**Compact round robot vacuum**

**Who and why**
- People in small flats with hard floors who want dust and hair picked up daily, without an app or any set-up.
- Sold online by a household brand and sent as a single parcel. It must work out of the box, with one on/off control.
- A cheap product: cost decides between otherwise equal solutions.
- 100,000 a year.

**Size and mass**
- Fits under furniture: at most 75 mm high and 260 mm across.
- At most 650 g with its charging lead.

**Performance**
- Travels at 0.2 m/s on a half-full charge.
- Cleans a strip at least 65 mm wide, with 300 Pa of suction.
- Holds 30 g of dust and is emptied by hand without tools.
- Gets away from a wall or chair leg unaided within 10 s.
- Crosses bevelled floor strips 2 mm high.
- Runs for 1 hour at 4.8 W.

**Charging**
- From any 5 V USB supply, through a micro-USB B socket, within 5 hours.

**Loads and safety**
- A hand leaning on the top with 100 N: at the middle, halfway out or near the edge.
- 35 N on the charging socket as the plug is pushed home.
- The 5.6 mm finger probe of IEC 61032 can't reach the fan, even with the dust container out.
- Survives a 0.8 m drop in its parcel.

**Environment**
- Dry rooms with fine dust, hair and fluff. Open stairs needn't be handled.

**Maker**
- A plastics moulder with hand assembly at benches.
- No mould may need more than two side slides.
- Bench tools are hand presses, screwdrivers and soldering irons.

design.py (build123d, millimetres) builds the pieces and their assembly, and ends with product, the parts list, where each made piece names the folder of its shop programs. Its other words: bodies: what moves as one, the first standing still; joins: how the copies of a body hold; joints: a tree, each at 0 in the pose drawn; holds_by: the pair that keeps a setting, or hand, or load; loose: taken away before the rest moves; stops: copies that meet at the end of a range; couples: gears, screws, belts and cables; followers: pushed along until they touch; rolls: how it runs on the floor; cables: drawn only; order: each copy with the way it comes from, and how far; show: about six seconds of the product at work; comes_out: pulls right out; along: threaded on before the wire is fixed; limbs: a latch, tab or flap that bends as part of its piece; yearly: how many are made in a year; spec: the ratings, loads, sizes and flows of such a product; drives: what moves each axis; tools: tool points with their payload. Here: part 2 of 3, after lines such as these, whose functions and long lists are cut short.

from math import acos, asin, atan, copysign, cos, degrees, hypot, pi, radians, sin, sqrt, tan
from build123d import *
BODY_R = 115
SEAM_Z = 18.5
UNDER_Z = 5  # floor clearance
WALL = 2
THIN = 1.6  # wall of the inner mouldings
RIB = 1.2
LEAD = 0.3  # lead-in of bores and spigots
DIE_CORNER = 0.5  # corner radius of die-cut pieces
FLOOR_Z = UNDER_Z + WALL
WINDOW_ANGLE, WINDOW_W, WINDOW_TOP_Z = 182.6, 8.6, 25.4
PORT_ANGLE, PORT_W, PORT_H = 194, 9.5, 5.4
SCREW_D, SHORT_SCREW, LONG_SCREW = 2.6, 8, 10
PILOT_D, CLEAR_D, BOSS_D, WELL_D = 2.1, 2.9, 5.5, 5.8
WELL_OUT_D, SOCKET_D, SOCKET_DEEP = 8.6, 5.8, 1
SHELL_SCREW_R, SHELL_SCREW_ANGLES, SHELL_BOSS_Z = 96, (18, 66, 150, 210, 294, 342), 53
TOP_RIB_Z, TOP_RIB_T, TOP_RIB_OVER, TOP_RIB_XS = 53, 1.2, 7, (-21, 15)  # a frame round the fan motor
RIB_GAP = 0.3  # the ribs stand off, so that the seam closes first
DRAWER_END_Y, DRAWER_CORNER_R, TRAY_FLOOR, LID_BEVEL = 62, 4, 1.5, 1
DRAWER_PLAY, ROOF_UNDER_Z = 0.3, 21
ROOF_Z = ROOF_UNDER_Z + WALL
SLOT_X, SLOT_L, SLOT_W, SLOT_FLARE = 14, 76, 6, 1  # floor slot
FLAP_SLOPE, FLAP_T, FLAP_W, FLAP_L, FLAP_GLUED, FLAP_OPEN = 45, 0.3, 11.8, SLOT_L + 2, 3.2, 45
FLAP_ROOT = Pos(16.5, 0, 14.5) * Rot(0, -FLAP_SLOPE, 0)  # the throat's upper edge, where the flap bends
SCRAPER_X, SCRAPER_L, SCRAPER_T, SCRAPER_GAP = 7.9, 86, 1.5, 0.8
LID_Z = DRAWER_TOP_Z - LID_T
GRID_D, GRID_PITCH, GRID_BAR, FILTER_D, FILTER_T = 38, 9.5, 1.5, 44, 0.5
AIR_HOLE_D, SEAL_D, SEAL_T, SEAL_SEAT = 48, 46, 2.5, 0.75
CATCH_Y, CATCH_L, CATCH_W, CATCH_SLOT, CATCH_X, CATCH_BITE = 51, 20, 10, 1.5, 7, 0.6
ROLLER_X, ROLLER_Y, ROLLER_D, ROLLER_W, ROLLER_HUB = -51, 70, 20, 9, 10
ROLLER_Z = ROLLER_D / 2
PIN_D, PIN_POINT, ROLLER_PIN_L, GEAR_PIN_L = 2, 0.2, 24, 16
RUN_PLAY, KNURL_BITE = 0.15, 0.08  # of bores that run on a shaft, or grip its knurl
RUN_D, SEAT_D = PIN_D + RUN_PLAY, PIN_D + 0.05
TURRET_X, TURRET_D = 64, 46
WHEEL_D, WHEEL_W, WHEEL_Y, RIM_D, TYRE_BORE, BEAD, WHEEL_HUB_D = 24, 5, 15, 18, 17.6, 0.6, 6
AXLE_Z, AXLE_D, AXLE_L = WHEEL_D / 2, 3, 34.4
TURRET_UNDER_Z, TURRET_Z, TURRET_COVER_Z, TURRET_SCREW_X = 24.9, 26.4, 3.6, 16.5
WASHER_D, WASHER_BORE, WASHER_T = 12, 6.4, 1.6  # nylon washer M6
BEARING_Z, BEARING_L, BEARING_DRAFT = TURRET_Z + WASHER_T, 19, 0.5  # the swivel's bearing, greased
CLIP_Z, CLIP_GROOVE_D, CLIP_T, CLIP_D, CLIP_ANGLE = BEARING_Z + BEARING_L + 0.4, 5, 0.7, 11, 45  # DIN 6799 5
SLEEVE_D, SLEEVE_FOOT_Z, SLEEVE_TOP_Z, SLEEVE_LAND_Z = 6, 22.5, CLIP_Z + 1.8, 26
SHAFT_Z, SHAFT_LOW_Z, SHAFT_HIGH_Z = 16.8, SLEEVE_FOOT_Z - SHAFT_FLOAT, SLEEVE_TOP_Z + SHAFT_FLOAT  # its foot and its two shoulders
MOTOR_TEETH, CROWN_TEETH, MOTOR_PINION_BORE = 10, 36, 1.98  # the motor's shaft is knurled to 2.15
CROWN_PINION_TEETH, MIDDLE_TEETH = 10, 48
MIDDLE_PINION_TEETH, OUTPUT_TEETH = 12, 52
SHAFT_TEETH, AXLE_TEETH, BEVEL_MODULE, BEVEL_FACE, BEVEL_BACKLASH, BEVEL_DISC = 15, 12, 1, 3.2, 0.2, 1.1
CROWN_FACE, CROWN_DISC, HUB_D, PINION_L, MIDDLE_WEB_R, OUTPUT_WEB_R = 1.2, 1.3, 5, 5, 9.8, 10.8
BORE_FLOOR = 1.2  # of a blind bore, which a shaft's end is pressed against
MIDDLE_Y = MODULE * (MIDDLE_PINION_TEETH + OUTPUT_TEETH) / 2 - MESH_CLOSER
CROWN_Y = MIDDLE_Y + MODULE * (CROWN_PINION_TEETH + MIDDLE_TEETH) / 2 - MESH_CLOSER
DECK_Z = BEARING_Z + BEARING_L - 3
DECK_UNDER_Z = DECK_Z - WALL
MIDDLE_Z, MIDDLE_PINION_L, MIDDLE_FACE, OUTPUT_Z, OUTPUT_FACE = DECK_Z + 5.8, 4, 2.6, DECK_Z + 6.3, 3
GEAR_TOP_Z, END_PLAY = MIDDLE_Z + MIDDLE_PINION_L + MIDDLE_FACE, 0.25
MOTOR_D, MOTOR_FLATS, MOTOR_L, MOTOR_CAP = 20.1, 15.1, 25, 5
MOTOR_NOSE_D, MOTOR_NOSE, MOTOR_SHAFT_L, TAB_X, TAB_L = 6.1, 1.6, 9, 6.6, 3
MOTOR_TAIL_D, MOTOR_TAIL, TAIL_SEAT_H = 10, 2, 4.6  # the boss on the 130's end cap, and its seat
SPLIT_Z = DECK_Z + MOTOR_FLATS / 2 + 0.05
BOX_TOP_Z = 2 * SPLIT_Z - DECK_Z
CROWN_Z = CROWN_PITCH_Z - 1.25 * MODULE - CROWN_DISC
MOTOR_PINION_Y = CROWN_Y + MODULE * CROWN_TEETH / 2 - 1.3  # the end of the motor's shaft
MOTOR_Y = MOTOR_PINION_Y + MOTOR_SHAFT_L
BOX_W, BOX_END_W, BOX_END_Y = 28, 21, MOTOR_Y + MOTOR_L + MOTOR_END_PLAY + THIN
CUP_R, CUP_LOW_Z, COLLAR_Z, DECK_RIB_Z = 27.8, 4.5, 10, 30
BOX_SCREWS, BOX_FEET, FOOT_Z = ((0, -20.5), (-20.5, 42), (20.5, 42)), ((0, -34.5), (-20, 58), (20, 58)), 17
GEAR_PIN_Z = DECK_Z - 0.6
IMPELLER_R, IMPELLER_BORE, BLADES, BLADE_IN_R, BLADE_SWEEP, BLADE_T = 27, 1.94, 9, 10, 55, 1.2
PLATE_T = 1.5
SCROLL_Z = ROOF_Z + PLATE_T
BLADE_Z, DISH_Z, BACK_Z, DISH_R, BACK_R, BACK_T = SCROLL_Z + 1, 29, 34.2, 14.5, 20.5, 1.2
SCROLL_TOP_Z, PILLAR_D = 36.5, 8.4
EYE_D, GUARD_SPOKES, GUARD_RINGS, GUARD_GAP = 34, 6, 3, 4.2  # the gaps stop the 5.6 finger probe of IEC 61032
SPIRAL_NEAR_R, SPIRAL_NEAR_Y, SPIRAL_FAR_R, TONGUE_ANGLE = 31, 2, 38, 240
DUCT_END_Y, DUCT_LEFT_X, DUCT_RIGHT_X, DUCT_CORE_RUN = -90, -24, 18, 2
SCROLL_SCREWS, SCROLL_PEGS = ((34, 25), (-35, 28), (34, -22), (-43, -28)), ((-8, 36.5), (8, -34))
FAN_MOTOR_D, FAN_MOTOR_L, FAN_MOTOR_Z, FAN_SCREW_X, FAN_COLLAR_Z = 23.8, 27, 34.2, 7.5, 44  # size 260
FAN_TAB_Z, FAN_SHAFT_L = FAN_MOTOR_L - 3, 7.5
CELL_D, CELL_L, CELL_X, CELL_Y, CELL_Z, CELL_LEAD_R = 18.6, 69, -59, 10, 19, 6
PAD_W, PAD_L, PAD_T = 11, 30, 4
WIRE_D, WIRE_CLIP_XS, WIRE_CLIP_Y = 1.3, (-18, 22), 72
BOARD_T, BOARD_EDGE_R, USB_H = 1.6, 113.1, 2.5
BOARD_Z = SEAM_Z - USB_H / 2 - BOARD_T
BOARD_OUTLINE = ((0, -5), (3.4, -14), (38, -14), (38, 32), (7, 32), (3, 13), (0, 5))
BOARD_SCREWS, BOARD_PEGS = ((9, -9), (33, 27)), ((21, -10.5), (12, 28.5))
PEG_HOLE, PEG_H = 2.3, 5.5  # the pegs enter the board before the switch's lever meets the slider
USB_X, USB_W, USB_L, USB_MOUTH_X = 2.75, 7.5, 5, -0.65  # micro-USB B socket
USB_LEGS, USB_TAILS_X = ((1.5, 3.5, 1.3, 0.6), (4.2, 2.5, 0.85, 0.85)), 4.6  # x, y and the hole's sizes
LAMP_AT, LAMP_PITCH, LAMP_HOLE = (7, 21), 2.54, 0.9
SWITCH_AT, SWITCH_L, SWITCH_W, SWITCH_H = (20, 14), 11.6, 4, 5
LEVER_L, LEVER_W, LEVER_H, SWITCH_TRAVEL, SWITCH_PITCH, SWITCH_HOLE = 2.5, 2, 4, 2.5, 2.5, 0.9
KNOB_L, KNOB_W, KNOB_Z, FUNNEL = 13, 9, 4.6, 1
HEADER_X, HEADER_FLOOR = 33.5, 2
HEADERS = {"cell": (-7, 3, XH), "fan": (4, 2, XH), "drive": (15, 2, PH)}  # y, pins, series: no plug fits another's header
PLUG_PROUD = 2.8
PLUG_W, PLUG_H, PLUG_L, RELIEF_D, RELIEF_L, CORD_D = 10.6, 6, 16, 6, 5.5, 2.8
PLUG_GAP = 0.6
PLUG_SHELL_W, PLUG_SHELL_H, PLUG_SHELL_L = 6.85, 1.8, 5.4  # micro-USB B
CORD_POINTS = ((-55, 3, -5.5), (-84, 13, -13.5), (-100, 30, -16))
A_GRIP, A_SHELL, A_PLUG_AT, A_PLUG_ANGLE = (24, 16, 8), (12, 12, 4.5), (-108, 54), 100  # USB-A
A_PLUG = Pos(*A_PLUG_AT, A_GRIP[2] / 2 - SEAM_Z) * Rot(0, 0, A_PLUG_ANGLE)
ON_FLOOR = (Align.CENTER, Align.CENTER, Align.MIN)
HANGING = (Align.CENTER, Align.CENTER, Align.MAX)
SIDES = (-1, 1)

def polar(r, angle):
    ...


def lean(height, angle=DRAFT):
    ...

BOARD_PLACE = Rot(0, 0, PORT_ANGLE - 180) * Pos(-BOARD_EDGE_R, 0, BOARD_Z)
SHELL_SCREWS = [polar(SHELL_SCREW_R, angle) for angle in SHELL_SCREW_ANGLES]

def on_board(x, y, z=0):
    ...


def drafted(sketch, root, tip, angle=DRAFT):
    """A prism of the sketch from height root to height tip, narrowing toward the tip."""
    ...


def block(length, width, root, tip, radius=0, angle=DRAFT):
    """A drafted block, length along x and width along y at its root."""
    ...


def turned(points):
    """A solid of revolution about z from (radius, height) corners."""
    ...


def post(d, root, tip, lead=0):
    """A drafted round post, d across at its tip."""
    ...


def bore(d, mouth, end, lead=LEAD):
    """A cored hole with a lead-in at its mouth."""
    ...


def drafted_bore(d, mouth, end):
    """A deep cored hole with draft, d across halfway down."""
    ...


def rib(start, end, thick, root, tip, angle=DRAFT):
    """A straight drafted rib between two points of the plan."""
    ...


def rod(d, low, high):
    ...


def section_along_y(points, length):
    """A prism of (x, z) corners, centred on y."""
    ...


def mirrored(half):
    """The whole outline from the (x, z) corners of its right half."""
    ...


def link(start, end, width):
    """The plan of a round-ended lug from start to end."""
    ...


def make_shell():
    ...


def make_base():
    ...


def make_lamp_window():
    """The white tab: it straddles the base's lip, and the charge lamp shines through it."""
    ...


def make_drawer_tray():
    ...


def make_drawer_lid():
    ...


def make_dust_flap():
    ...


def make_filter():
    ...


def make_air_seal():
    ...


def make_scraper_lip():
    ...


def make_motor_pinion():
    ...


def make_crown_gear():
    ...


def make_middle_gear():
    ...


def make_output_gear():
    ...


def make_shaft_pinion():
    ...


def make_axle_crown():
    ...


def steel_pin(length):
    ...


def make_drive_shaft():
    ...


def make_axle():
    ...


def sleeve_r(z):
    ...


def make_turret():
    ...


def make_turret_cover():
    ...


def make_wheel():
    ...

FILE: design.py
def make_tyre():
    side, rim = WHEEL_W / 2, TYRE_BORE / 2
    with BuildPart() as tyre:  # stretched over the rim
        with BuildSketch(Plane.XZ) as profile:
            Polygon((rim, -side), (WHEEL_D / 2, -side), (WHEEL_D / 2, side), (rim, side), (rim, 0.8), (rim + BEAD, 0.4), (rim + BEAD, -0.4), (rim, -0.8), align=None)
            fillet(profile.vertices().group_by(Axis.X)[-1], 1.8)
        revolve(axis=Axis.Z)
    return tyre.part


def make_roller():
    side, rim, hub = ROLLER_W / 2, ROLLER_D / 2, HUB_D / 2
    with BuildPart() as roller:
        with BuildSketch(Plane.XZ):
            with BuildLine():
                ThreePointArc((rim - 0.6, -side), (rim, 0), (rim - 0.6, side))
                for way in SIDES:
                    Polyline((rim - 0.6, way * side), (rim - 1.9, way * side), (rim - 2, way * 0.8), (hub + 0.1, way * 0.8), (hub, way * ROLLER_HUB / 2),
                             (RUN_D / 2 + LEAD, way * ROLLER_HUB / 2), (RUN_D / 2, way * (ROLLER_HUB / 2 - LEAD)))
                Line((RUN_D / 2, LEAD - ROLLER_HUB / 2), (RUN_D / 2, ROLLER_HUB / 2 - LEAD))
            make_face()
        revolve(axis=Axis.Z)
    return roller.part


# ---- Gearbox
def box_plan(grow, end):
    """The gearbox narrows along the motor."""
    with BuildSketch() as plan:
        Circle(BOX_W / 2 + grow)
        Polygon(*mirrored([(BOX_W / 2 + grow, 0), (BOX_W / 2 + grow, MOTOR_Y), (BOX_END_W / 2 + grow, end)]), align=None)
    return plan.sketch


def motor_seats(root):
    """The two cross walls of a gearbox half, from height root, with seats for the motor's nose and for the boss on its end cap."""
    with BuildPart() as seats:
        with Locations((0, MOTOR_Y - THIN / 2 - 0.02)):
            add(block(BOX_W + THIN, THIN, root, SPLIT_Z))
        with Locations((0, BOX_END_Y - THIN / 2 + 0.02)):
            add(block(MOTOR_TAIL_D + 1, THIN - 0.04, root, root + copysign(TAIL_SEAT_H, SPLIT_Z - root)))
        for y, d in ((MOTOR_Y, MOTOR_NOSE_D), (BOX_END_Y, MOTOR_TAIL_D)):
            with Locations((0, y, SPLIT_Z)):
                Cylinder(d / 2 + 0.05, 4 * THIN, rotation=(90, 0, 0), mode=Mode.SUBTRACT)
    return seats.part


def deck_plan():
    with BuildSketch() as plan:
        Circle(CUP_R)
        add(box_plan(THIN + 0.3, BOX_END_Y + 0.3))
        for x, y in BOX_FEET + BOX_SCREWS[1:]:
            add(link((0, y) if x else (0, y / 2), (x, y), WELL_OUT_D + 0.8))
    return plan.sketch


def make_gearbox_body():
    with BuildPart() as body:
        with BuildSketch(Plane.XY.offset(DECK_UNDER_Z)):
            add(deck_plan())
        extrude(amount=WALL)
        slope = lean(DECK_UNDER_Z - CUP_LOW_Z)
        add(turned([(CUP_R, DECK_UNDER_Z), (CUP_R - slope, CUP_LOW_Z + LEAD), (CUP_R - slope - LEAD, CUP_LOW_Z),
                    (CUP_R - WALL + slope, CUP_LOW_Z), (CUP_R - WALL, DECK_UNDER_Z)]))  # the turret's well
        with BuildPart():
            add(drafted(box_plan(THIN + lean(SPLIT_Z - DECK_Z), BOX_END_Y), DECK_Z, SPLIT_Z))
            add(drafted(box_plan(0, BOX_END_Y + 1), SPLIT_Z, DECK_Z), mode=Mode.SUBTRACT)
        add(motor_seats(DECK_Z))

        # The turret's bearing hangs from the deck; ribs tie it to the well and the feet
        top, play = BEARING_Z + BEARING_L, RUN_PLAY / 2
        for tip in (BEARING_Z, top):
            add(post(SLEEVE_D + 2 * THIN + 0.4, DECK_UNDER_Z, tip))
        front, left, right = BOX_FEET
        for start, end in ((front, (0, left[1])), (left, right), ((1 - CUP_R, 0), (CUP_R - 1, 0))):
            add(rib(start, end, RIB + 0.2, DECK_UNDER_Z, DECK_RIB_Z))
        add(turned([(0, BEARING_Z), (sleeve_r(BEARING_Z) + play + LEAD, BEARING_Z), (sleeve_r(BEARING_Z + LEAD) + play, BEARING_Z + LEAD),
                    (sleeve_r(top) + play, top), (0, top)]), mode=Mode.SUBTRACT)
        for y, top in ((MIDDLE_Y, MIDDLE_Z), (CROWN_Y, CROWN_Z)):
            with Locations((0, y)):
                add(post(HUB_D - 0.4, DECK_Z, top))
                add(bore(SEAT_D, top, GEAR_PIN_Z), mode=Mode.SUBTRACT)
        with Locations(*BOX_SCREWS):
            add(post(BOSS_D, DECK_Z, SPLIT_Z + SOCKET_DEEP, LEAD))
            add(drafted_bore(PILOT_D, SPLIT_Z + SOCKET_DEEP, DECK_Z), mode=Mode.SUBTRACT)
        with Locations(*BOX_FEET):
            add(post(WELL_OUT_D, DECK_UNDER_Z, FOOT_Z - SOCKET_DEEP))
            add(post(WELL_D, DECK_Z, FOOT_Z + WALL), mode=Mode.SUBTRACT)
            add(bore(SOCKET_D, FOOT_Z - SOCKET_DEEP, FOOT_Z), mode=Mode.SUBTRACT)
            add(rod(CLEAR_D, FOOT_Z, FOOT_Z + WALL), mode=Mode.SUBTRACT)
    return body.part


def make_gearbox_cover():
    ear_top = SPLIT_Z + SOCKET_DEEP + WALL
    with BuildPart() as cover:
        add(drafted(box_plan(THIN + 0.1, BOX_END_Y + 0.2), SPLIT_Z, BOX_TOP_Z + THIN))
        for x, y in BOX_SCREWS:
            add(drafted(link((0, y) if x else (0, y / 2), (x, y), WELL_OUT_D), SPLIT_Z, ear_top))
        add(drafted(box_plan(0, BOX_END_Y + 1), SPLIT_Z, BOX_TOP_Z), mode=Mode.SUBTRACT)
        add(motor_seats(BOX_TOP_Z))
        for y, low, d in ((0, GEAR_TOP_Z - 0.5, RUN_D), (MIDDLE_Y, GEAR_TOP_Z + END_PLAY, SEAT_D), (CROWN_Y, GEAR_TOP_Z + END_PLAY, SEAT_D)):
            with Locations((0, y)):
                add(post(HUB_D - 0.4, BOX_TOP_Z, low))
                add(bore(d, low, GEAR_PIN_Z + GEAR_PIN_L + 0.2), mode=Mode.SUBTRACT)
        with Locations(*BOX_SCREWS):
            add(bore(SOCKET_D, SPLIT_Z, SPLIT_Z + SOCKET_DEEP), mode=Mode.SUBTRACT)
            add(rod(CLEAR_D, SPLIT_Z, ear_top), mode=Mode.SUBTRACT)
    return cover.part


# ---- Fan
def scroll_plan(grow, end):
    """The volute and its outlet duct, grown from their inner face; the duct ends at y = end."""
    near, far = SPIRAL_NEAR_R + grow, SPIRAL_FAR_R + grow
    far_y = SPIRAL_NEAR_Y + SPIRAL_NEAR_R - SPIRAL_FAR_R
    tongue = Vector(0, SPIRAL_NEAR_Y) + Vector(polar(SPIRAL_NEAR_R, TONGUE_ANGLE))
    right = (Vector(DUCT_RIGHT_X, DUCT_END_Y) - tongue).normalized()
    right_start = tongue + Vector(-right.Y, right.X) * grow
    slant = degrees(acos((far_y - DUCT_END_Y) / hypot(far_y - DUCT_END_Y, SPIRAL_FAR_R + DUCT_LEFT_X)))
    left, left_start = Vector(polar(1, 270 + slant)), Vector(0, far_y) + Vector(polar(far, 180 + slant))
    reach = lambda start, way: start + way * ((end - start.Y) / way.Y)
    with BuildSketch() as plan:
        with Locations((0, SPIRAL_NEAR_Y)):
            Circle(near)
        with BuildLine():
            ThreePointArc((0, far_y + far), (-far, far_y), left_start)
            Polyline(left_start, reach(left_start, left), reach(right_start, right), right_start - right * 8, (0, 0), (0, far_y + far))
        make_face()
        fillet(plan.vertices().sort_by_distance(tongue)[0], 1 if grow else 1.5)
    return plan.sketch


def scroll_flange():
    with BuildSketch() as plan:
        add(scroll_plan(THIN + 0.3, DUCT_END_Y))
        for spots, width in ((SCROLL_SCREWS, PILLAR_D + 1), (SCROLL_PEGS, BOSS_D)):
            for x, y in spots:
                add(link((0.6 * x, 0.6 * y), (x, y), width))
    return plan.sketch


def make_scroll_floor():
    seat = ROOF_Z - SEAL_SEAT
    with BuildPart() as floor:
        with BuildSketch(Plane.XY.offset(ROOF_Z)):
            add(scroll_flange())
        extrude(amount=PLATE_T)
        add(post(AIR_HOLE_D - 0.4, ROOF_Z, seat))  # seats the seal and centres the fan in the air hole
        with BuildSketch(Plane.XY.offset(seat)):  # guarded inlet
            for k in range(GUARD_RINGS):
                Circle(EYE_D / 2 - k * (GUARD_GAP + RIB))
                Circle(EYE_D / 2 - k * (GUARD_GAP + RIB) - GUARD_GAP, mode=Mode.SUBTRACT)
            with PolarLocations(0, GUARD_SPOKES):
                Rectangle(EYE_D, RIB, align=(Align.MIN, Align.CENTER), mode=Mode.SUBTRACT)
        extrude(amount=SEAL_SEAT + PLATE_T, mode=Mode.SUBTRACT)
        with Locations(*SCROLL_SCREWS):
            add(rod(CLEAR_D, ROOF_Z, SCROLL_Z), mode=Mode.SUBTRACT)
        with Locations(*SCROLL_PEGS):
            add(post(PIN_D, SCROLL_Z, SCROLL_Z + WALL, LEAD))
    return floor.part


def make_scroll_housing():
    seat, cup = FAN_MOTOR_Z - MOTOR_NOSE, FAN_MOTOR_D / 2 + 0.15
    with BuildPart() as scroll:
        add(drafted(scroll_plan(THIN + 0.15, DUCT_END_Y), SCROLL_Z, SCROLL_TOP_Z + THIN))
        with BuildSketch(Plane.XY.offset(SCROLL_Z)):
            add(scroll_flange())
        extrude(amount=WALL)
        add(drafted(scroll_plan(0, DUCT_END_Y - DUCT_CORE_RUN), SCROLL_Z, SCROLL_TOP_Z), mode=Mode.SUBTRACT)
        add(post(2 * (cup + THIN), SCROLL_TOP_Z, seat))  # cup for the motor
        add(post(2 * (cup + THIN), SCROLL_TOP_Z, FAN_COLLAR_Z))
        add(turned([(0, FAN_MOTOR_Z), (cup, FAN_MOTOR_Z), (cup + 0.1, FAN_COLLAR_Z - 0.5), (cup + 0.6, FAN_COLLAR_Z), (0, FAN_COLLAR_Z)]), mode=Mode.SUBTRACT)
        add(bore(MOTOR_NOSE_D + 0.2, FAN_MOTOR_Z, seat), mode=Mode.SUBTRACT)
        with PolarLocations(FAN_SCREW_X, 2):
            add(rod(2.3, seat, FAN_MOTOR_Z), mode=Mode.SUBTRACT)
        with Locations(*SCROLL_SCREWS):  # hollow pillars take a load on the shell past the motor, to the base's posts
            add(post(PILLAR_D, SCROLL_Z + WALL, TOP_RIB_Z - RIB_GAP))
            add(post(WELL_D - 0.2, TOP_RIB_Z - RIB_GAP, SCROLL_Z + WALL), mode=Mode.SUBTRACT)
            add(rod(CLEAR_D, SCROLL_Z, SCROLL_Z + WALL), mode=Mode.SUBTRACT)
        with Locations(*SCROLL_PEGS):
            add(bore(PIN_D + 0.2, SCROLL_Z, SCROLL_Z + WALL), mode=Mode.SUBTRACT)
    return scroll.part


def impeller_back(rise):
    """The dished back plate's profile from the axis outward, raised by rise."""
    return [(0, DISH_Z + rise), (DISH_R - 0.4 * rise, DISH_Z + rise), (BACK_R - 0.4 * rise, BACK_Z + rise), (IMPELLER_R, BACK_Z + rise)]


def make_impeller():
    hub_top, seat = FAN_MOTOR_Z - MOTOR_NOSE - 0.8, FAN_MOTOR_Z - FAN_SHAFT_L
    with BuildPart() as impeller:  # backward-curved blades for a fan that turns anticlockwise
        with BuildSketch() as blade:
            with BuildLine(mode=Mode.PRIVATE) as camber:
                tip_r = IMPELLER_R - BLADE_T
                ThreePointArc(polar(BLADE_IN_R, 0), polar((BLADE_IN_R + tip_r) / 2, -0.62 * BLADE_SWEEP), polar(tip_r, -BLADE_SWEEP))
            SlotArc(camber.edge(), BLADE_T + 0.1)
        with PolarLocations(0, BLADES):
            add(drafted(blade.sketch, BACK_Z + BACK_T / 2, BLADE_Z))
        add(turned([*impeller_back(BACK_T / 2), (IMPELLER_R, BACK_Z + 2), (0, BACK_Z + 2)]), mode=Mode.SUBTRACT)
        add(turned(impeller_back(0) + impeller_back(BACK_T)[::-1]))
        add(post(HUB_D, DISH_Z, seat - BORE_FLOOR))
        add(post(HUB_D, DISH_Z, hub_top))
        add(bore(IMPELLER_BORE, hub_top, seat), mode=Mode.SUBTRACT)
    return impeller.part


# ---- Board and switch slider
def pin_ys(lead):
    """Where a header's pins stand, from its middle."""
    y, pins, (pitch, *_) = HEADERS[lead]
    return [(k - (pins - 1) / 2) * pitch for k in range(pins)]


def board_holes():
    """(x, y, length along x, width) of each hole."""
    holes = [(x, y, CLEAR_D, CLEAR_D) for x, y in BOARD_SCREWS] + [(x, y, PEG_HOLE, PEG_HOLE) for x, y in BOARD_PEGS]
    holes += [(x, side * y, length, width) for x, y, length, width in USB_LEGS for side in SIDES]
    holes += [(LAMP_AT[0], LAMP_AT[1] + side * LAMP_PITCH / 2, LAMP_HOLE, LAMP_HOLE) for side in SIDES]
    holes += [(SWITCH_AT[0], SWITCH_AT[1] + k * SWITCH_PITCH, SWITCH_HOLE, SWITCH_HOLE) for k in (-1, 0, 1)]
    return holes + [(HEADER_X, y + pin, hole, hole) for lead, (y, pins, (pitch, hole, *_)) in HEADERS.items() for pin in pin_ys(lead)]


def make_board():
    with BuildPart() as board:  # charger, fuses and motor switch
        with BuildSketch():
            Polygon(*BOARD_OUTLINE, align=None)
            for x, y, length, width in board_holes():
                with Locations((x, y)):
                    if length > width:
                        SlotOverall(length, width, mode=Mode.SUBTRACT)
                    else:
                        Circle(width / 2, mode=Mode.SUBTRACT)
        extrude(amount=BOARD_T)
    return board.part


def make_slider():
    flange, top = FLOOR_Z + RIB, BOARD_Z - SWITCH_H - 0.4
    with BuildPart() as slider:
        add(block(KNOB_W + 4, KNOB_L + 2 * SWITCH_TRAVEL + 3, FLOOR_Z, flange, 1.5))
        add(block(KNOB_W, KNOB_L, FLOOR_Z, KNOB_Z, 1))
        with GridLocations(0, 2, 1, 6):  # ridges for the finger
            add(Rot(0, 0, 90) * section_along_y(mirrored([(0.7, KNOB_Z), (0.3, KNOB_Z - 0.5)]), KNOB_W - 2))
        mouth_w, mouth_l = LEVER_W + 0.3 + 2 * FUNNEL, LEVER_L + 0.3 + 2 * FUNNEL
        add(block(mouth_w + RIB, mouth_l + RIB, flange, top))
        add(block(LEVER_W + 0.3, LEVER_L + 0.3, top, KNOB_Z + RIB), mode=Mode.SUBTRACT)
        add(block(mouth_w, mouth_l, top, top - 1.6 * FUNNEL, angle=35), mode=Mode.SUBTRACT)  # funnel for the switch's lever
        with GridLocations(0, KNOB_L / 2 + 2, 1, 2):
            add(block(KNOB_W - 2 * THIN, 2, flange, KNOB_Z + RIB), mode=Mode.SUBTRACT)
    return slider.part


# ---- Bought parts
def tapping_screw(length):
    with BuildPart() as screw:
        add(turned([(0, -length), (0.25, -length), (SCREW_D / 2, 2.1 - length), (SCREW_D / 2, 0), (2.45, 0), (2.45, 1.25), (1.65, 2.15), (0, 2.15)]))
        with Locations((0, 0, 2.15)), PolarLocations(0, 2, angular_range=180):
            Box(2.6, 0.6, 1.3, align=HANGING, mode=Mode.SUBTRACT)
    return screw.part


def make_short_screw():
    return tapping_screw(SHORT_SCREW)


def make_long_screw():
    return tapping_screw(LONG_SCREW)


def make_motor_screw():
    with BuildPart() as screw:  # ISO 7045 M2x4
        add(turned([(0, -4), (0.75, -4), (1, -3.75), (1, 0), (2, 0), (2, 0.7), (1.2, 1.6), (0, 1.6)]))
        with Locations((0, 0, 1.6)), PolarLocations(0, 2, angular_range=180):
            Box(2, 0.5, 1, align=HANGING, mode=Mode.SUBTRACT)
    return screw.part


def make_gear_pin():
    return steel_pin(GEAR_PIN_L)  # ISO 2338


def make_roller_pin():
    return steel_pin(ROLLER_PIN_L)  # ISO 2338


def make_thrust_washer():
    with BuildPart() as washer:
        Cylinder(WASHER_D / 2, WASHER_T, align=ON_FLOOR)
        Hole(WASHER_BORE / 2)
    return washer.part


def make_turret_clip():
    with BuildPart() as clip:
        with BuildSketch():
            Circle(CLIP_D / 2)
            Circle(CLIP_GROOVE_D / 2, mode=Mode.SUBTRACT)
            Polygon((0, 0), (-2.05, -1.4), (-2.6, -CLIP_D / 2), (2.6, -CLIP_D / 2), (2.05, -1.4), align=None, mode=Mode.SUBTRACT)
        extrude(amount=CLIP_T)
    return clip.part


def make_drive_motor():
    with BuildPart() as motor:  # front face on z = 0, shaft toward +z
        for inset, top, length in ((0, 0, MOTOR_L - MOTOR_CAP), (1, MOTOR_CAP - MOTOR_L, MOTOR_CAP)):
            with BuildSketch(Plane.XY.offset(top)):
                Circle((MOTOR_D - inset) / 2)
                Rectangle(MOTOR_D + 1, MOTOR_FLATS - inset, mode=Mode.INTERSECT)
            extrude(amount=-length)
        fillet(motor.faces().sort_by(Axis.Z)[-1].edges(), 0.9)
        add(rod(MOTOR_NOSE_D, 0, MOTOR_NOSE))
        add(rod(MOTOR_TAIL_D, -MOTOR_L - MOTOR_TAIL, -MOTOR_L))
        add(rod(PIN_D + 0.04, -2.6, MOTOR_NOSE), mode=Mode.SUBTRACT)
        with Locations(*[(side * TAB_X, 0, -MOTOR_L) for side in SIDES]):
            Box(0.4, 2, TAB_L, align=HANGING)
    return motor.part


def make_fan_motor():
    with BuildPart() as motor:  # front face on z = 0, shaft toward +z
        Cylinder(FAN_MOTOR_D / 2, FAN_MOTOR_L - MOTOR_CAP, align=HANGING)
        fillet(motor.faces().sort_by(Axis.Z)[-1].edges(), 0.9)
        add(rod(FAN_MOTOR_D - 1, -FAN_MOTOR_L, MOTOR_CAP - FAN_MOTOR_L))
        add(rod(MOTOR_NOSE_D, -FAN_MOTOR_L - TAB_L / 2, MOTOR_NOSE))
        add(rod(PIN_D + 0.04, -2.6, MOTOR_NOSE), mode=Mode.SUBTRACT)
        with PolarLocations(FAN_SCREW_X, 2):
            add(rod(2, -3.5, 0), mode=Mode.SUBTRACT)
        with Locations(*[(-FAN_MOTOR_D / 2 + 0.9, side * TAB_X, -FAN_TAB_Z) for side in SIDES]):
            Box(2 * TAB_L + 0.2, 0.4, 2)
    return motor.part


def motor_shaft(length):
    with BuildPart() as shaft:  # its end is knurled
        add(turned([(0, -2.5), (PIN_D / 2, -2.5), (PIN_D / 2, length - PIN_POINT), (PIN_D / 2 - PIN_POINT, length), (0, length)]))
    return shaft.part


def make_drive_motor_shaft():
    return motor_shaft(MOTOR_SHAFT_L)


def make_fan_motor_shaft():
    return motor_shaft(FAN_SHAFT_L)


def make_capacitor():
    with BuildPart() as capacitor:  # its legs lie along x, from one motor tab to the other
        with Locations((0, 2.6, 0)):
            Cylinder(2.5, 2.2)
        fillet(capacitor.edges().filter_by(GeomType.CIRCLE), 0.8)
        Cylinder(0.25, 2 * TAB_X - 0.4, rotation=(0, 90, 0))
    return capacitor.part


def make_cell():
    with BuildPart() as cell:  # along z, centred; its three leads leave the sleeve at +z
        Cylinder(CELL_D / 2, CELL_L)
        fillet(cell.edges().filter_by(GeomType.CIRCLE), 0.6)
        with Locations((0, CELL_LEAD_R, CELL_L / 2)):
            Box(4 * WIRE_D, 2, 1, align=ON_FLOOR)
    return cell.part


def make_cell_pad():
    with BuildPart() as pad:  # drawn at its free thickness: it presses the cell up against the barbs
        with BuildSketch():
            RectangleRounded(PAD_W, PAD_L, DIE_CORNER)
        extrude(amount=PAD_T)
    return pad.part


def micro_b(grow, start, end):
    """A bar along x with the micro-USB B outline, grown by grow."""
    w, h = PLUG_SHELL_W / 2 + grow, PLUG_SHELL_H / 2 + grow
    return Pos((start + end) / 2, 0, 0) * Rot(0, 0, 90) * section_along_y(mirrored([(w - 0.7, -h), (w, 0), (w, h)]), end - start)


def make_usb_socket():
    depth = PLUG_SHELL_L - PLUG_GAP - (BODY_R - BOARD_EDGE_R) - USB_MOUTH_X
    with BuildPart() as socket:  # in the board's x and y, on z = 0
        with Locations((USB_MOUTH_X + USB_L / 2, 0, 0)):
            Box(USB_L, USB_W, USB_H, align=ON_FLOOR)
        with Locations((0, 0, USB_H / 2)):
            add(micro_b(0.02, USB_MOUTH_X, USB_MOUTH_X + depth), mode=Mode.SUBTRACT)
        for x, y, length, width in USB_LEGS:
            with Locations(*[(x, side * y, 0) for side in SIDES]):
                Box(length - 0.5, 0.3, BOARD_T, align=HANGING)
        with Locations((USB_TAILS_X, 0, 0)), GridLocations(0, 0.65, 1, 5):
            Box(0.8, 0.25, 0.15, align=ON_FLOOR)
    return socket.part


def make_lamp():
    with BuildPart() as lamp:  # 3 mm LED
        Cylinder(1.5, 5.2, align=ON_FLOOR)
        fillet(lamp.edges().group_by(Axis.Z)[-1], 1.4)
        Cylinder(1.9, 1, align=ON_FLOOR)
        with GridLocations(0, LAMP_PITCH, 1, 2):
            Box(0.5, 0.5, BOARD_T + 1.2, align=HANGING)
    return lamp.part


def make_switch():
    with BuildPart() as switch:  # seats on z = 0, slides along x
        with Locations((0, 0, SWITCH_H / 2)):
            Box(SWITCH_L - 0.4, SWITCH_W - 0.4, SWITCH_H)
            with Locations((0, 0, 0.4)):
                Box(SWITCH_L, SWITCH_W, SWITCH_H - 0.8)
            with Locations((0, 0, SWITCH_H / 2)):
                Box(LEVER_L + SWITCH_TRAVEL + 0.2, LEVER_W + 0.2, 2, mode=Mode.SUBTRACT)
        with Locations((0, 0, -1.2)), GridLocations(SWITCH_PITCH, 0, 3, 1):
            Box(0.6, 0.4, 4)
    return switch.part


def make_switch_lever():
    with BuildPart() as lever:  # drawn at "off"
        with Locations((-SWITCH_TRAVEL / 2, 0, SWITCH_H - 0.95)):
            Box(LEVER_L, LEVER_W, LEVER_H + 0.95, align=ON_FLOOR)
    return lever.part


def header_size(lead):
    """Width, length and height of a lead's header."""
    y, pins, (pitch, hole, ends, width, high) = HEADERS[lead]
    return width, (pins - 1) * pitch + ends, high


def lead_plug_plan(lead, grow):
    """A lead plug's outline; its two ribs key it."""
    width, length, high = header_size(lead)
    with BuildSketch() as plan:
        Rectangle(width - 1.7 + 2 * grow, length - 1.7 + 2 * grow)
        with Locations((width / 2 - 0.85, 0)), GridLocations(0, length - 3.8, 1, 2):
            Rectangle(1.6 + 3 * grow, 0.8 + 2 * grow)
    return plan.sketch


def header(lead):
    y, pins, (pitch, hole, *_) = HEADERS[lead]
    width, length, high = header_size(lead)
    with BuildPart() as socket:
        Box(width, length, high, align=ON_FLOOR)
        with BuildSketch(Plane.XY.offset(HEADER_FLOOR)):
            add(lead_plug_plan(lead, 0.04))
        extrude(amount=high, mode=Mode.SUBTRACT)
        with GridLocations(0, pitch, 1, pins):
            Box(0.64 * hole, 0.64 * hole, BOARD_T + 1.6, align=HANGING)
    return socket.part


def lead_plug(lead):
    width, length, high = header_size(lead)
    grip = high + PLUG_PROUD - HEADER_FLOOR - 1
    with BuildPart() as plug:
        extrude(lead_plug_plan(lead, 0), grip)
        with Locations((0, 0, grip)):
            Box(width - 1.7, length, 1, align=ON_FLOOR)
    return plug.part


def make_cell_header():
    return header("cell")


def make_header():
    return header("fan")


def make_drive_header():
    return header("drive")


def make_cell_plug():
    return lead_plug("cell")


def make_lead_plug():
    return lead_plug("fan")


def make_drive_plug():
    return lead_plug("drive")


def make_charging_lead():
    """The micro plug's front is on x = 0, its cord leaves toward -x."""
    length, width, high = A_GRIP
    with BuildPart() as lead:
        with BuildSketch(Plane.YZ):
            RectangleRounded(PLUG_W, PLUG_H, PLUG_H / 2 - 0.4)
        extrude(amount=-PLUG_L)
        fillet(lead.edges().group_by(Axis.X)[0] + lead.edges().group_by(Axis.X)[-1], 0.6)
        with BuildSketch(Plane.YZ.offset(-PLUG_L)):
            RectangleRounded(RELIEF_D + 1.4, RELIEF_D - 0.8, RELIEF_D / 2 - 0.6)
        with BuildSketch(Plane.YZ.offset(-PLUG_L - RELIEF_L)):
            RectangleRounded(RELIEF_D, RELIEF_D - 1.2, RELIEF_D / 2 - 0.8)
        loft()
        with Locations(*[(-PLUG_L - 2.2, 0, side * (RELIEF_D / 2 - 0.4)) for side in SIDES]):  # slits that let the relief bend
            Box(0.9, 4, 1.6, mode=Mode.SUBTRACT)
        with Locations(*[(-PLUG_L - 0.7, side * (RELIEF_D / 2 + 0.7), 0) for side in SIDES]):
            Box(0.9, 2.4, PLUG_H, mode=Mode.SUBTRACT)
        start = (1 - PLUG_L - RELIEF_L, 0, 0)
        with BuildLine() as cord:
            Spline(start, *CORD_POINTS, (A_PLUG * Pos(1, 0, 0)).position, tangents=((-1, 0, 0), (*polar(1, A_PLUG_ANGLE), 0)))
        with BuildSketch(Plane(start, z_dir=(-1, 0, 0))):
            Circle(CORD_D / 2)
        sweep(path=cord.line)
        with Locations(A_PLUG):  # USB-A grip
            add(Pos(RELIEF_L, 0, 0) * Rot(0, 90, 0) * block(high, width, 0, length, 2.4))
            with Locations((RELIEF_L / 2, 0, 0)):
                Cone(RELIEF_D / 2 - 0.8, RELIEF_D / 2, RELIEF_L, rotation=(0, 90, 0))
    return lead.part


def make_charge_plug_shell():
    with BuildPart() as shell:
        add(micro_b(0, 0, PLUG_SHELL_L))
        add(micro_b(-0.4, 2, PLUG_SHELL_L), mode=Mode.SUBTRACT)
    return shell.part


def make_supply_plug_shell():
    length, width, high = A_SHELL
    with BuildPart() as shell:
        with Locations((length / 2, 0, 0)):
            Box(length, width, high)
        with Locations((length, 0, high / 4 - 0.15)):
            Box(2 * length - 6, width - 0.6, high / 2 - 0.3, mode=Mode.SUBTRACT)
    return shell.part


# ---- Places
ALONG_Y, AGAINST_Y, UPSIDE_DOWN = Rot(-90, 0, 0), Rot(90, 0, 0), Rot(180, 0, 0)
DRIVE = Pos(TURRET_X, 0, 0)
MOTOR_PLACE = DRIVE * Pos(0, MOTOR_Y, SPLIT_Z) * AGAINST_Y
FAN_PLACE = Pos(0, 0, FAN_MOTOR_Z) * UPSIDE_DOWN
BOARD_TOP = BOARD_PLACE * Pos(0, 0, BOARD_T)

HEADER_PLACES = {lead: BOARD_TOP * Pos(HEADER_X, y, 0) for lead, (y, *_) in HEADERS.items()}
SWITCH_PLACE = BOARD_PLACE * Pos(*SWITCH_AT, 0) * Rot(0, 0, 90) * UPSIDE_DOWN
PLUG_PLACE = Rot(0, 0, PORT_ANGLE - 180) * Pos(-BODY_R - PLUG_GAP, 0, SEAM_Z)
WHEEL_PLACES = [DRIVE * Pos(0, side * WHEEL_Y, AXLE_Z) * Rot(-90 * side, 0, 0) for side in SIDES]
MOTOR_TAB_Y, FAN_TAB_X = MOTOR_Y + MOTOR_L + TAB_L, -FAN_MOTOR_D / 2 - TAB_L + 0.8

if __name__ == "__main__":
    short_screw, long_screw, motor_screw, capacitor = make_short_screw(), make_long_screw(), make_motor_screw(), make_capacitor()
    wheel, tyre, roller, roller_pin, gear_pin = make_wheel(), make_tyre(), make_roller(), make_roller_pin(), make_gear_pin()
    assembly = Compound(children=[
        Pos() * make_base(),  # Base-1
        Pos() * make_shell(),  # Shell-1
        Rot(0, 0, WINDOW_ANGLE) * make_lamp_window(),  # Lamp window-1
        *[Pos(x, y, SHELL_BOSS_Z - WALL) * UPSIDE_DOWN * long_screw for x, y in SHELL_SCREWS],  # Shell screw
        Pos() * make_drawer_tray(),  # Drawer tray-1
        Pos() * make_drawer_lid(),  # Drawer lid-1
        Pos(0, 0, LID_Z - FILTER_T) * make_filter(),  # Filter-1
        FLAP_ROOT * make_dust_flap(),  # Dust flap-1
        Pos(SCRAPER_X, 0, 0) * make_scraper_lip(),  # Scraper lip-1
        *[Pos(ROLLER_X, side * ROLLER_Y, ROLLER_Z) * ALONG_Y * roller for side in SIDES],  # Roller
        *[Pos(ROLLER_X, side * ROLLER_Y - ROLLER_PIN_L / 2, ROLLER_Z) * ALONG_Y * roller_pin for side in SIDES],  # Roller pin
        DRIVE * make_gearbox_body(),  # Gearbox body-1
        DRIVE * make_gearbox_cover(),  # Gearbox cover-1
        *[DRIVE * Pos(x, y, SPLIT_Z + SOCKET_DEEP + WALL) * short_screw for x, y in BOX_SCREWS],  # Gearbox screw
        *[DRIVE * Pos(x, y, FOOT_Z + WALL) * short_screw for x, y in BOX_FEET],  # Drive screw
        MOTOR_PLACE * make_drive_motor(),  # Drive motor-1
        MOTOR_PLACE * make_drive_motor_shaft(),  # Drive motor shaft-1
        DRIVE * Pos(0, MOTOR_PINION_Y + PINION_L, SPLIT_Z) * AGAINST_Y * make_motor_pinion(),  # Motor pinion-1
        *[DRIVE * Pos(0, y, GEAR_PIN_Z) * gear_pin for y in (MIDDLE_Y, CROWN_Y)],  # Gear pin
        DRIVE * Pos(0, CROWN_Y, CROWN_Z) * make_crown_gear(),  # Crown gear-1
        DRIVE * Pos(0, MIDDLE_Y, MIDDLE_Z) * Rot(0, 0, 180 / MIDDLE_PINION_TEETH) * make_middle_gear(),  # Middle gear-1
        DRIVE * Pos(0, 0, SHAFT_HIGH_Z) * make_output_gear(),  # Output gear-1
        DRIVE * make_drive_shaft(),  # Drive shaft-1
        DRIVE * Pos(0, 0, AXLE_Z) * Rot(0, 0, 90 + 180 / SHAFT_TEETH) * make_shaft_pinion(),  # Shaft pinion-1
        DRIVE * make_turret(),  # Turret-1
        DRIVE * make_turret_cover(),  # Turret cover-1
        *[DRIVE * Pos(side * TURRET_SCREW_X, 0, AXLE_Z - WALL) * UPSIDE_DOWN * short_screw for side in SIDES],  # Turret screw
        DRIVE * Pos(0, 0, TURRET_Z) * make_thrust_washer(),  # Thrust washer-1
        DRIVE * Pos(0, 0, CLIP_Z + 0.02) * Rot(0, 0, CLIP_ANGLE - 90) * make_turret_clip(),  # Turret clip-1
        DRIVE * Pos(0, 0, AXLE_Z) * ALONG_Y * make_axle(),  # Axle-1
        DRIVE * Pos(0, 0, AXLE_Z) * ALONG_Y * make_axle_crown(),  # Axle crown-1
        *[place * wheel for place in WHEEL_PLACES],  # Wheel
        *[place * tyre for place in WHEEL_PLACES],  # Tyre
        Pos() * make_scroll_floor(),  # Scroll floor-1
        Pos() * make_scroll_housing(),  # Scroll housing-1
        *[Pos(x, y, SCROLL_Z + WALL) * long_screw for x, y in SCROLL_SCREWS],  # Scroll screw
        Pos(0, 0, ROOF_Z - SEAL_SEAT - SEAL_T) * make_air_seal(),  # Air seal-1
        FAN_PLACE * make_fan_motor(),  # Fan motor-1
        FAN_PLACE * make_fan_motor_shaft(),  # Fan motor shaft-1
        *[FAN_PLACE * Pos(side * FAN_SCREW_X, 0, MOTOR_NOSE) * motor_screw for side in SIDES],  # Motor screw
        Pos() * make_impeller(),  # Impeller-1
        DRIVE * Pos(0, MOTOR_TAB_Y - 0.6, SPLIT_Z) * capacitor,  # Capacitor-1
        Pos(FAN_TAB_X + 0.6, 0, FAN_MOTOR_Z + FAN_TAB_Z) * Rot(0, 0, 90) * capacitor,  # Capacitor-2
        Pos(CELL_X, CELL_Y, CELL_Z) * AGAINST_Y * make_cell(),  # Cell-1
        Pos(CELL_X, CELL_Y, FLOOR_Z) * make_cell_pad(),  # Cell pad-1
        BOARD_PLACE * make_board(),  # Board-1
        *[BOARD_TOP * Pos(x, y, 0) * short_screw for x, y in BOARD_SCREWS],  # Board screw
        BOARD_TOP * make_usb_socket(),  # USB socket-1
        BOARD_TOP * Pos(*LAMP_AT, 0) * make_lamp(),  # Charge lamp-1
        SWITCH_PLACE * make_switch(),  # Switch-1
        SWITCH_PLACE * make_switch_lever(),  # Switch lever-1
        BOARD_PLACE * Pos(*SWITCH_AT, -BOARD_Z) * Pos(0, -SWITCH_TRAVEL / 2, 0) * make_slider(),  # Slider-1
        HEADER_PLACES["cell"] * make_cell_header(),  # Cell header-1
        HEADER_PLACES["fan"] * make_header(),  # Header-1
        HEADER_PLACES["drive"] * make_drive_header(),  # Drive header-1
        HEADER_PLACES["cell"] * Pos(0, 0, HEADER_FLOOR) * make_cell_plug(),  # Cell plug-1
        HEADER_PLACES["fan"] * Pos(0, 0, HEADER_FLOOR) * make_lead_plug(),  # Lead plug-1
        HEADER_PLACES["drive"] * Pos(0, 0, HEADER_FLOOR) * make_drive_plug(),  # Drive plug-1
        PLUG_PLACE * make_charging_lead(),  # Charging lead-1
        PLUG_PLACE * make_charge_plug_shell(),  # Charge plug shell-1
        PLUG_PLACE * A_PLUG * Pos(RELIEF_L + A_GRIP[0], 0, 0) * make_supply_plug_shell(),  # Supply plug shell-1
    ])


def copies(name, count):
    return [f"{name}-{k + 1}" for k in range(count)]


def moulded(folder, material, finish):
    return {"folder": folder, "material": material, "finish": finish}


def put(names, way, travel):
    return {"put": [names] if isinstance(names, str) else names, "from": list(way), "travel": travel}


def hinge(name, on, moves, at, axis):
    return {"name": name, "type": "hinge", "on": on, "moves": moves, "at": list(at), "axis": list(axis)}


def wire(colour, points, start, end):
    """A cable that leaves its first point along start and reaches its last along end."""
    ways = [start, *[tuple((Vector(b) - Vector(a)).normalized()) for a, b in zip(points, points[2:])], end]
    return {"d": WIRE_D, "finish": colour, "through": [["chassis", list(point), list(way)] for point, way in zip(points, ways)]}


def from_plug(lead, pin):
    """Where a wire leaves a lead's plug, and a point above it."""
    top = header_size(lead)[2] + PLUG_PROUD
    return [tuple((HEADER_PLACES[lead] * Pos(run, pin_ys(lead)[pin], top + rise)).position) for run, rise in ((0, 0), (1.5, 6))]


UP, DOWN, X_WAY, Y_WAY = (0, 0, 1), (0, 0, -1), (1, 0, 0), (0, 1, 0)
PORT_WAY, SLIDER_WAY = (*polar(1, PORT_ANGLE), 0), (*polar(1, PORT_ANGLE - 90), 0)
RED, BLACK, YELLOW, WHITE = "#c0281e plastic", "black plastic", "#e3c02b plastic", "#ecebef plastic"
PLUGS_IN_HEADERS = {"Cell plug-1": "Cell header-1", "Lead plug-1": "Header-1", "Drive plug-1": "Drive header-1"}
DRIVE_MOTOR = "small brushed DC motor 130, 3.7 V, 13000 rpm, knurled shaft"
FAN_MOTOR = "small brushed DC motor 260, 3.7 V, 14000 rpm, 3 W, knurled shaft, two M2 holes 15 apart"
SWITCH = "slide switch SPDT, 11.6 x 4, 2.5 mm travel, lever 4"
CHARGING_LEAD = "USB charging lead with moulded A and micro-B plugs, 5 V 1 A"
RATIO = CROWN_TEETH / MOTOR_TEETH * MIDDLE_TEETH / CROWN_PINION_TEETH * OUTPUT_TEETH / MIDDLE_PINION_TEETH * AXLE_TEETH / SHAFT_TEETH
GEAR_EFFICIENCY, MOTOR_TORQUE, MOTOR_STALL, MOTOR_RPM = 0.65, 0.0007, 0.0037, 10500

product = {
    "name": "Compact round robot vacuum",
    "yearly": 100000,
    "pieces": {
        "Base": moulded("base", "ABS", WHITE),
        "Shell": moulded("shell", "ABS", "#2b2c2c plastic"),
        "Lamp window": moulded("lamp_window", "PC", "#e4e1e6 plastic"),
        "Drawer tray": moulded("drawer_tray", "ABS", WHITE),
        "Drawer lid": moulded("drawer_lid", "ABS", WHITE),
        "Filter": {"folder": "filter", "material": "fabric", "finish": "white fabric"},
        "Air seal": {"folder": "air_seal", "material": "foam", "finish": "dark grey foam"},
        "Dust flap": {"folder": "dust_flap", "material": "rubber NR", "finish": "black rubber"},
        "Cell pad": {"folder": "cell_pad", "material": "foam", "finish": "dark grey foam"},
        "Scraper lip": moulded("scraper_lip", "TPE", "light grey rubber"),
        "Roller": moulded("roller", "ABS", BLACK),
        "Gearbox body": moulded("gearbox_body", "ABS", BLACK),
        "Gearbox cover": moulded("gearbox_cover", "acetal (POM)", BLACK),
        "Motor pinion": moulded("motor_pinion", "acetal (POM)", "white plastic"),
        "Crown gear": moulded("crown_gear", "PA6", "#e9e4cf plastic"),
        "Middle gear": moulded("middle_gear", "acetal (POM)", "white plastic"),
        "Output gear": moulded("output_gear", "PA6", "#e9e4cf plastic"),
        "Shaft pinion": moulded("shaft_pinion", "PA6", "#e9e4cf plastic"),
        "Axle crown": moulded("axle_crown", "acetal (POM)", "white plastic"),
        "Drive shaft": {"folder": "drive_shaft", "material": "cold-heading steel C10C", "finish": "nickel"},
        "Axle": {"folder": "axle", "material": "cold-heading steel C10C", "finish": "nickel"},
        "Turret": moulded("turret", "acetal (POM)", BLACK),
        "Turret cover": moulded("turret_cover", "acetal (POM)", BLACK),
        "Wheel": moulded("wheel", "acetal (POM)", BLACK),
        "Tyre": moulded("tyre", "TPE", "grey rubber"),
        "Scroll floor": moulded("scroll_floor", "ABS", WHITE),
        "Scroll housing": moulded("scroll_housing", "ABS", WHITE),
        "Impeller": moulded("impeller", "PP", "white plastic"),
        "Slider": moulded("slider", "ABS", BLACK),
        "Board": {"folder": "board", "material": "FR4", "finish": "green"},
        "Shell screw": {"bought": "TAPPING 2.6x10"},
        "Scroll screw": {"bought": "TAPPING 2.6x10"},
        "Gearbox screw": {"bought": "TAPPING 2.6x8"},
        "Drive screw": {"bought": "TAPPING 2.6x8"},
        "Turret screw": {"bought": "TAPPING 2.6x8"},
        "Board screw": {"bought": "TAPPING 2.6x8"},
        "Motor screw": {"bought": "ISO7045 M2x4"},  # with a nylon locking patch
        "Gear pin": {"bought": "ISO2338 2x16"},
        "Roller pin": {"bought": "ISO2338 2x24"},
        "Thrust washer": {"bought": "NYLON M6"},
        "Turret clip": {"bought": "DIN6799 5"},
        "Drive motor": {"bought": DRIVE_MOTOR, "material": "steel", "finish": "zinc steel", "grams": 16.6},
        "Drive motor shaft": {"bought": DRIVE_MOTOR, "material": "steel", "finish": "steel", "grams": 0.27},
        "Fan motor": {"bought": FAN_MOTOR, "material": "steel", "finish": "zinc steel", "grams": 28,
                      "threads": [{"male": False, "d": 2, "pitch": 0.4, "from": [side * FAN_SCREW_X, 0, 0], "to": [side * FAN_SCREW_X, 0, -3.5]} for side in SIDES]},
        "Fan motor shaft": {"bought": FAN_MOTOR, "material": "steel", "finish": "steel", "grams": 0.27},
        "Capacitor": {"bought": "ceramic disc capacitor 100 nF 50 V", "material": "ceramic", "finish": "#d9772b paint", "grams": 0.15},
        "Cell": {"bought": "protected lithium-ion cell 18650, 3.7 V 1500 mAh, with 5 A protection circuit, 10k NTC thermistor and three leads", "material": "steel",
                 "finish": "#1673d6 plastic", "grams": 42},
        "USB socket": {"bought": "micro-USB B socket with through-hole legs, Molex 105017-0001, 1.8 A", "material": "stainless steel 304", "finish": "nickel", "grams": 0.25},
        "Charge lamp": {"bought": "LED 3 mm red, 2 V 5 mA", "material": "epoxy", "finish": RED, "grams": 0.12},
        "Switch": {"bought": SWITCH, "material": "zinc steel", "finish": "zinc steel", "grams": 0.5},
        "Switch lever": {"bought": SWITCH, "material": "pom", "finish": BLACK, "grams": 0.04},
        "Header": {"bought": "JST B2B-XH-A board socket, 2 pins at 2.5 mm, 3 A", "material": "PA66", "finish": "white plastic", "grams": 0.3},
        "Lead plug": {"bought": "JST XHP-2 plug with crimp contacts, 3 A", "material": "PA66", "finish": "white plastic", "grams": 0.25},
        "Cell header": {"bought": "JST B3B-XH-A board socket, 3 pins at 2.5 mm, 3 A", "material": "PA66", "finish": "white plastic", "grams": 0.4},
        "Cell plug": {"bought": "JST XHP-3 plug with crimp contacts, 3 A", "material": "PA66", "finish": "white plastic", "grams": 0.35},
        "Drive header": {"bought": "JST B2B-PH-K board socket, 2 pins at 2 mm, 2 A", "material": "PA66", "finish": "white plastic", "grams": 0.15},
        "Drive plug": {"bought": "JST PHR-2 plug with crimp contacts, 2 A", "material": "PA66", "finish": "white plastic", "grams": 0.12},
        "Charging lead": {"bought": CHARGING_LEAD, "material": "pvc, with a copper cable", "finish": WHITE, "grams": 8},
        "Charge plug shell": {"bought": CHARGING_LEAD, "material": "stainless steel 304", "finish": "nickel", "grams": 0.25},
        "Supply plug shell": {"bought": CHARGING_LEAD, "material": "steel", "finish": "nickel", "grams": 1.5},
    },
    "bodies": {
        "chassis": ["Base-1"],
        "turret": ["Turret-1", "Turret cover-1", *copies("Turret screw", 2), "Thrust washer-1", "Turret clip-1"],
        "axle": ["Axle-1", "Axle crown-1", *copies("Wheel", 2), *copies("Tyre", 2)],
        "drive shaft": ["Drive shaft-1", "Shaft pinion-1", "Output gear-1"],
        "middle gear": ["Middle gear-1"],
        "crown gear": ["Crown gear-1"],
        "drive rotor": ["Drive motor shaft-1", "Motor pinion-1"],
        "fan rotor": ["Fan motor shaft-1", "Impeller-1"],
        "right roller": ["Roller-1"],
        "left roller": ["Roller-2"],
        "drawer": ["Drawer tray-1", "Drawer lid-1", "Filter-1", "Dust flap-1", "Scraper lip-1"],
        "slider": ["Slider-1", "Switch lever-1"],
        "charging lead": ["Charging lead-1", "Charge plug shell-1", "Supply plug shell-1"],
    },
    "joins": [
        ["Motor pinion-1", "Drive motor shaft-1", "press"], ["Impeller-1", "Fan motor shaft-1", "press"],
        ["Output gear-1", "Drive shaft-1", "press"], ["Shaft pinion-1", "Drive shaft-1", "press"], ["Axle crown-1", "Axle-1", "press"],
        *[[f"Wheel-{k}", "Axle-1", "press"] for k in (1, 2)],
        *[[f"Tyre-{k}", f"Wheel-{k}", "press"] for k in (1, 2)],  # stretched over the rim's bead
        *[[pin, "Base-1", "snap"] for pin in copies("Roller pin", 2)],
        ["Turret clip-1", "Turret-1", "snap"], ["Cell-1", "Base-1", "snap"],
        ["Drawer lid-1", "Drawer tray-1", "snap"],
        ["Scraper lip-1", "Drawer tray-1", "snap"],
        ["Filter-1", "Drawer lid-1", "glue"], ["Air seal-1", "Scroll floor-1", "glue"],
        ["Dust flap-1", "Drawer tray-1", "glue"], ["Cell pad-1", "Base-1", "glue"],
        ["Capacitor-1", "Drive motor-1", "solder"], ["Capacitor-2", "Fan motor-1", "solder"],
        *[[part, "Board-1", "solder"] for part in ("USB socket-1", "Charge lamp-1", "Switch-1", *PLUGS_IN_HEADERS.values())],
        *[[plug, socket, "press"] for plug, socket in PLUGS_IN_HEADERS.items()],  # plugged in by hand, and kept by the plug's friction lock
    ],
    "joints": [
        {**hinge("swivel", "chassis", "turret", (TURRET_X, 0, DECK_Z), UP), "holds_by": "load"},  # at a wall the drive shaft carries the turret round: one tyre rolls, the other skids
        hinge("axle", "turret", "axle", (TURRET_X, 0, AXLE_Z), Y_WAY),
        hinge("drive shaft", "turret", "drive shaft", (TURRET_X, 0, DECK_Z), UP),
        hinge("middle gear", "chassis", "middle gear", (TURRET_X, MIDDLE_Y, MIDDLE_Z), UP),
        hinge("crown gear", "chassis", "crown gear", (TURRET_X, CROWN_Y, CROWN_Z), UP),
        hinge("drive rotor", "chassis", "drive rotor", (TURRET_X, MOTOR_Y, SPLIT_Z), Y_WAY),
        hinge("fan", "chassis", "fan rotor", (0, 0, FAN_MOTOR_Z), UP),
        hinge("right roller", "chassis", "right roller", (ROLLER_X, -ROLLER_Y, ROLLER_Z), Y_WAY),
        hinge("left roller", "chassis", "left roller", (ROLLER_X, ROLLER_Y, ROLLER_Z), Y_WAY),
        {"name": "drawer", "type": "slide", "on": "chassis", "moves": "drawer", "at": [0, 0, FLOOR_Z], "axis": [0, -1, 0], "range": [0, BODY_R + DRAWER_END_Y],
         "comes_out": True, "holds_by": ["Base-1", "Drawer lid-1"]},
        {"name": "switch", "type": "slide", "on": "chassis", "moves": "slider", "at": list(on_board(*SWITCH_AT, -SWITCH_H)), "axis": list(SLIDER_WAY),
         "range": [0, SWITCH_TRAVEL], "holds_by": ["Switch-1", "Switch lever-1"]},
        {"name": "unplug", "type": "slide", "on": "chassis", "moves": "charging lead", "at": list(PLUG_PLACE.position), "axis": list(PORT_WAY), "range": [0, 420], "loose": True},
    ],
    "stops": [
        {"joint": "drawer", "at": 0, "between": ["Drawer tray-1", "Base-1"]},
        {"joint": "switch", "at": 0, "between": ["Slider-1", "Base-1"]},
        {"joint": "switch", "at": SWITCH_TRAVEL, "between": ["Slider-1", "Base-1"]},
    ],
    "limbs": [{"name": "catch", "of": "Base-1", "at": [-CATCH_L / 2, CATCH_Y, ROOF_UNDER_Z + WALL / 2], "axis": [0, -1, 0], "range": [0, 3],
               "box": [[-CATCH_L / 2, CATCH_Y - CATCH_W / 2 - 0.5, LID_Z], [CATCH_L / 2 + 0.5, CATCH_Y + CATCH_W / 2 + 0.5, ROOF_Z + 0.5]]},
              {"name": "flap", "of": "Dust flap-1", "at": list((FLAP_ROOT * Pos(0, 0, FLAP_T)).position), "axis": list(Y_WAY), "range": [0, FLAP_OPEN],
               "box": [[-FLAP_W, -FLAP_L, -1], [0, FLAP_L, 1]]}],
    "followers": [{"joint": "catch", "between": ["catch", "Drawer lid-1"], "toward": -1}],
    "couples": [
        {"follows": "drive shaft", "drive": "axle", "ratio": -AXLE_TEETH / SHAFT_TEETH, "between": ["Shaft pinion-1", "Axle crown-1"]},
        {"follows": "middle gear", "drive": "drive shaft", "ratio": -OUTPUT_TEETH / MIDDLE_PINION_TEETH, "between": ["Middle gear-1", "Output gear-1"]},
        {"follows": "crown gear", "drive": "middle gear", "ratio": -MIDDLE_TEETH / CROWN_PINION_TEETH, "between": ["Crown gear-1", "Middle gear-1"]},
        {"follows": "drive rotor", "drive": "crown gear", "ratio": CROWN_TEETH / MOTOR_TEETH, "between": ["Motor pinion-1", "Crown gear-1"]},
    ],
    "drives": [
        {"joint": "axle", "by": ["Drive motor-1", "Drive motor shaft-1"], "rated": round(MOTOR_TORQUE * RATIO * GEAR_EFFICIENCY, 3),
         "peak": round(MOTOR_STALL * RATIO * GEAR_EFFICIENCY, 3), "speed": round(6 * MOTOR_RPM / RATIO)},
        {"joint": "fan", "by": ["Fan motor-1", "Fan motor shaft-1"], "rated": 0.0015, "peak": 0.007, "speed": 6 * 11000},
    ],
    "rolls": {"along": list(X_WAY), "wheels": [["axle", "Tyre-1", "Tyre-2"], ["right roller", "Roller-1"], ["left roller", "Roller-2"]], "driven_by": "axle"},
    "tools": [{"on": "Drawer tray-1", "at": [SLOT_X, 0, UNDER_Z], "payload_kg": 0.03}],
    # Rails: USB 5 V, 0.5 A from the lead to the board's charger; cell 3.7 V, 1.3 A running and 3 A at start, through its own protection (5 A) and a 1.5 A resettable fuse.
    # Cell: red and black 24 AWG to the 3-pin XH header, and yellow from the thermistor on its can to the charger.
    # Drive motor, 0.3 A and 1.6 A stalled: the PH header, behind a resettable fuse that holds 0.5 A and trips at 1 A.
    # One P-channel switch feeds both motors. The slide switch is the stop: at "off" it cuts that switch and lets the charger work.
    "cables": [
        *[wire(colour, [*from_plug("cell", pin), (CELL_X - 8, -33 + 1.5 * (pin - 1), 34), (CELL_X - 1.5 * (pin - 1), -32 + 1.5 * (pin - 1), 28),
                        (CELL_X - 1.5 * (pin - 1), CELL_Y - CELL_L / 2 - 1, CELL_Z + CELL_LEAD_R)], UP, Y_WAY)
          for pin, colour in enumerate((RED, BLACK, YELLOW))],
        *[wire(colour, [*from_plug("fan", side > 0), (-58, -14 + side, 40), (-32, -3 + 4 * side, 44), (FAN_TAB_X - 1, side * TAB_X, 52),
                        (FAN_TAB_X, side * TAB_X, FAN_MOTOR_Z + FAN_TAB_Z)], UP, UP)
          for colour, side in ((RED, -1), (BLACK, 1))],
        *[wire(colour, [*from_plug("drive", side > 0), (-75 - side, 12, 36), (-70 - side, 36, 35), (-50 - side, 50 + side, 32), (-32 - side, 66 + side, 24),
                        *[(x + run, WIRE_CLIP_Y + 0.75 * side, FLOOR_Z + 4) for x in WIRE_CLIP_XS for run in (-4, 4)],
                        (46, 76 + side, 20), (TURRET_X + side * TAB_X - 2, 80, 40), (TURRET_X + side * TAB_X, MOTOR_TAB_Y, SPLIT_Z)], UP, (0, -0.6, 0.8))
          for colour, side in ((RED, -1), (BLACK, 1))],
    ],
    "order": [
        {"put": ["Base-1"]},
        *[step for k in (1, 2) for step in ({"group": f"roller {k}", "steps": [{"put": [f"Roller pin-{k}"]}, put(f"Roller-{k}", Y_WAY, 20)]}, put(f"@roller {k}", DOWN, 20))],
        {"group": "drive unit", "steps": [
            {"put": ["Gearbox body-1"]},
            {"group": "turret", "steps": [
                {"put": ["Turret-1"]},
                {"group": "shaft", "steps": [{"put": ["Drive shaft-1"]}, put("Shaft pinion-1", DOWN, 8)]},
                put("@shaft", DOWN, 50),
                put("Thrust washer-1", UP, 36)]},
            put("@turret", DOWN, 58),
            {"put": ["Turret clip-1"], "path": [[*polar(7, CLIP_ANGLE), 0], [0, 0, 16]]},
            put("Output gear-1", UP, 14),  # pressed to the shoulder, while the shaft's foot can still stand on an anvil
            put(copies("Gear pin", 2), UP, 14),
            put("Crown gear-1", UP, 16),
            put("Middle gear-1", UP, 14),
            {"group": "drive motor", "steps": [{"put": ["Drive motor-1", "Drive motor shaft-1"]}, put("Motor pinion-1", (0, -1, 0), 8), put("Capacitor-1", Y_WAY, 6)]},
            put("@drive motor", UP, 20),
            put("Gearbox cover-1", UP, 14),
            put(copies("Gearbox screw", 3), UP, 16),
            {"group": "axle", "steps": [
                {"put": ["Axle-1"]},
                put("Axle crown-1", Y_WAY, 20),
                *[step for k, side in ((1, -1), (2, 1)) for step in (
                    {"group": f"wheel {k}", "steps": [{"put": [f"Wheel-{k}"]}, put(f"Tyre-{k}", (0, side, 0), 8)]}, put(f"@wheel {k}", (0, side, 0), 10))]]},
            put("@axle", DOWN, 24),
            put("Turret cover-1", DOWN, 16),
            put(copies("Turret screw", 2), DOWN, 18)]},
        put("@drive unit", UP, 60),
        put(copies("Drive screw", 3), UP, 54),
        {"group": "fan", "steps": [
            {"put": ["Scroll housing-1"]},
            {"group": "fan motor", "steps": [{"put": ["Fan motor-1", "Fan motor shaft-1"]}, put("Capacitor-2", (-1, 0, 0), 6)]},
            put("@fan motor", UP, 30),
            put(copies("Motor screw", 2), DOWN, 16),
            put("Impeller-1", DOWN, 14),
            put("Scroll floor-1", DOWN, 8),
            put("Air seal-1", DOWN, 6)]},
        put("@fan", UP, 44),
        put(copies("Scroll screw", 4), UP, 48),
        put("Slider-1", UP, 60),  # against the "off" end of its opening, as the switch is delivered
        {"group": "board", "steps": [
            {"put": ["Board-1"]}, put(["USB socket-1", "Charge lamp-1", *PLUGS_IN_HEADERS.values()], UP, 8), put(["Switch-1", "Switch lever-1"], DOWN, 8)]},
        put("@board", UP, 52),
        put(copies("Board screw", 2), UP, 52),
        put("Cell pad-1", UP, 58),
        put("Cell-1", UP, 56),
        put(list(PLUGS_IN_HEADERS), UP, 46),
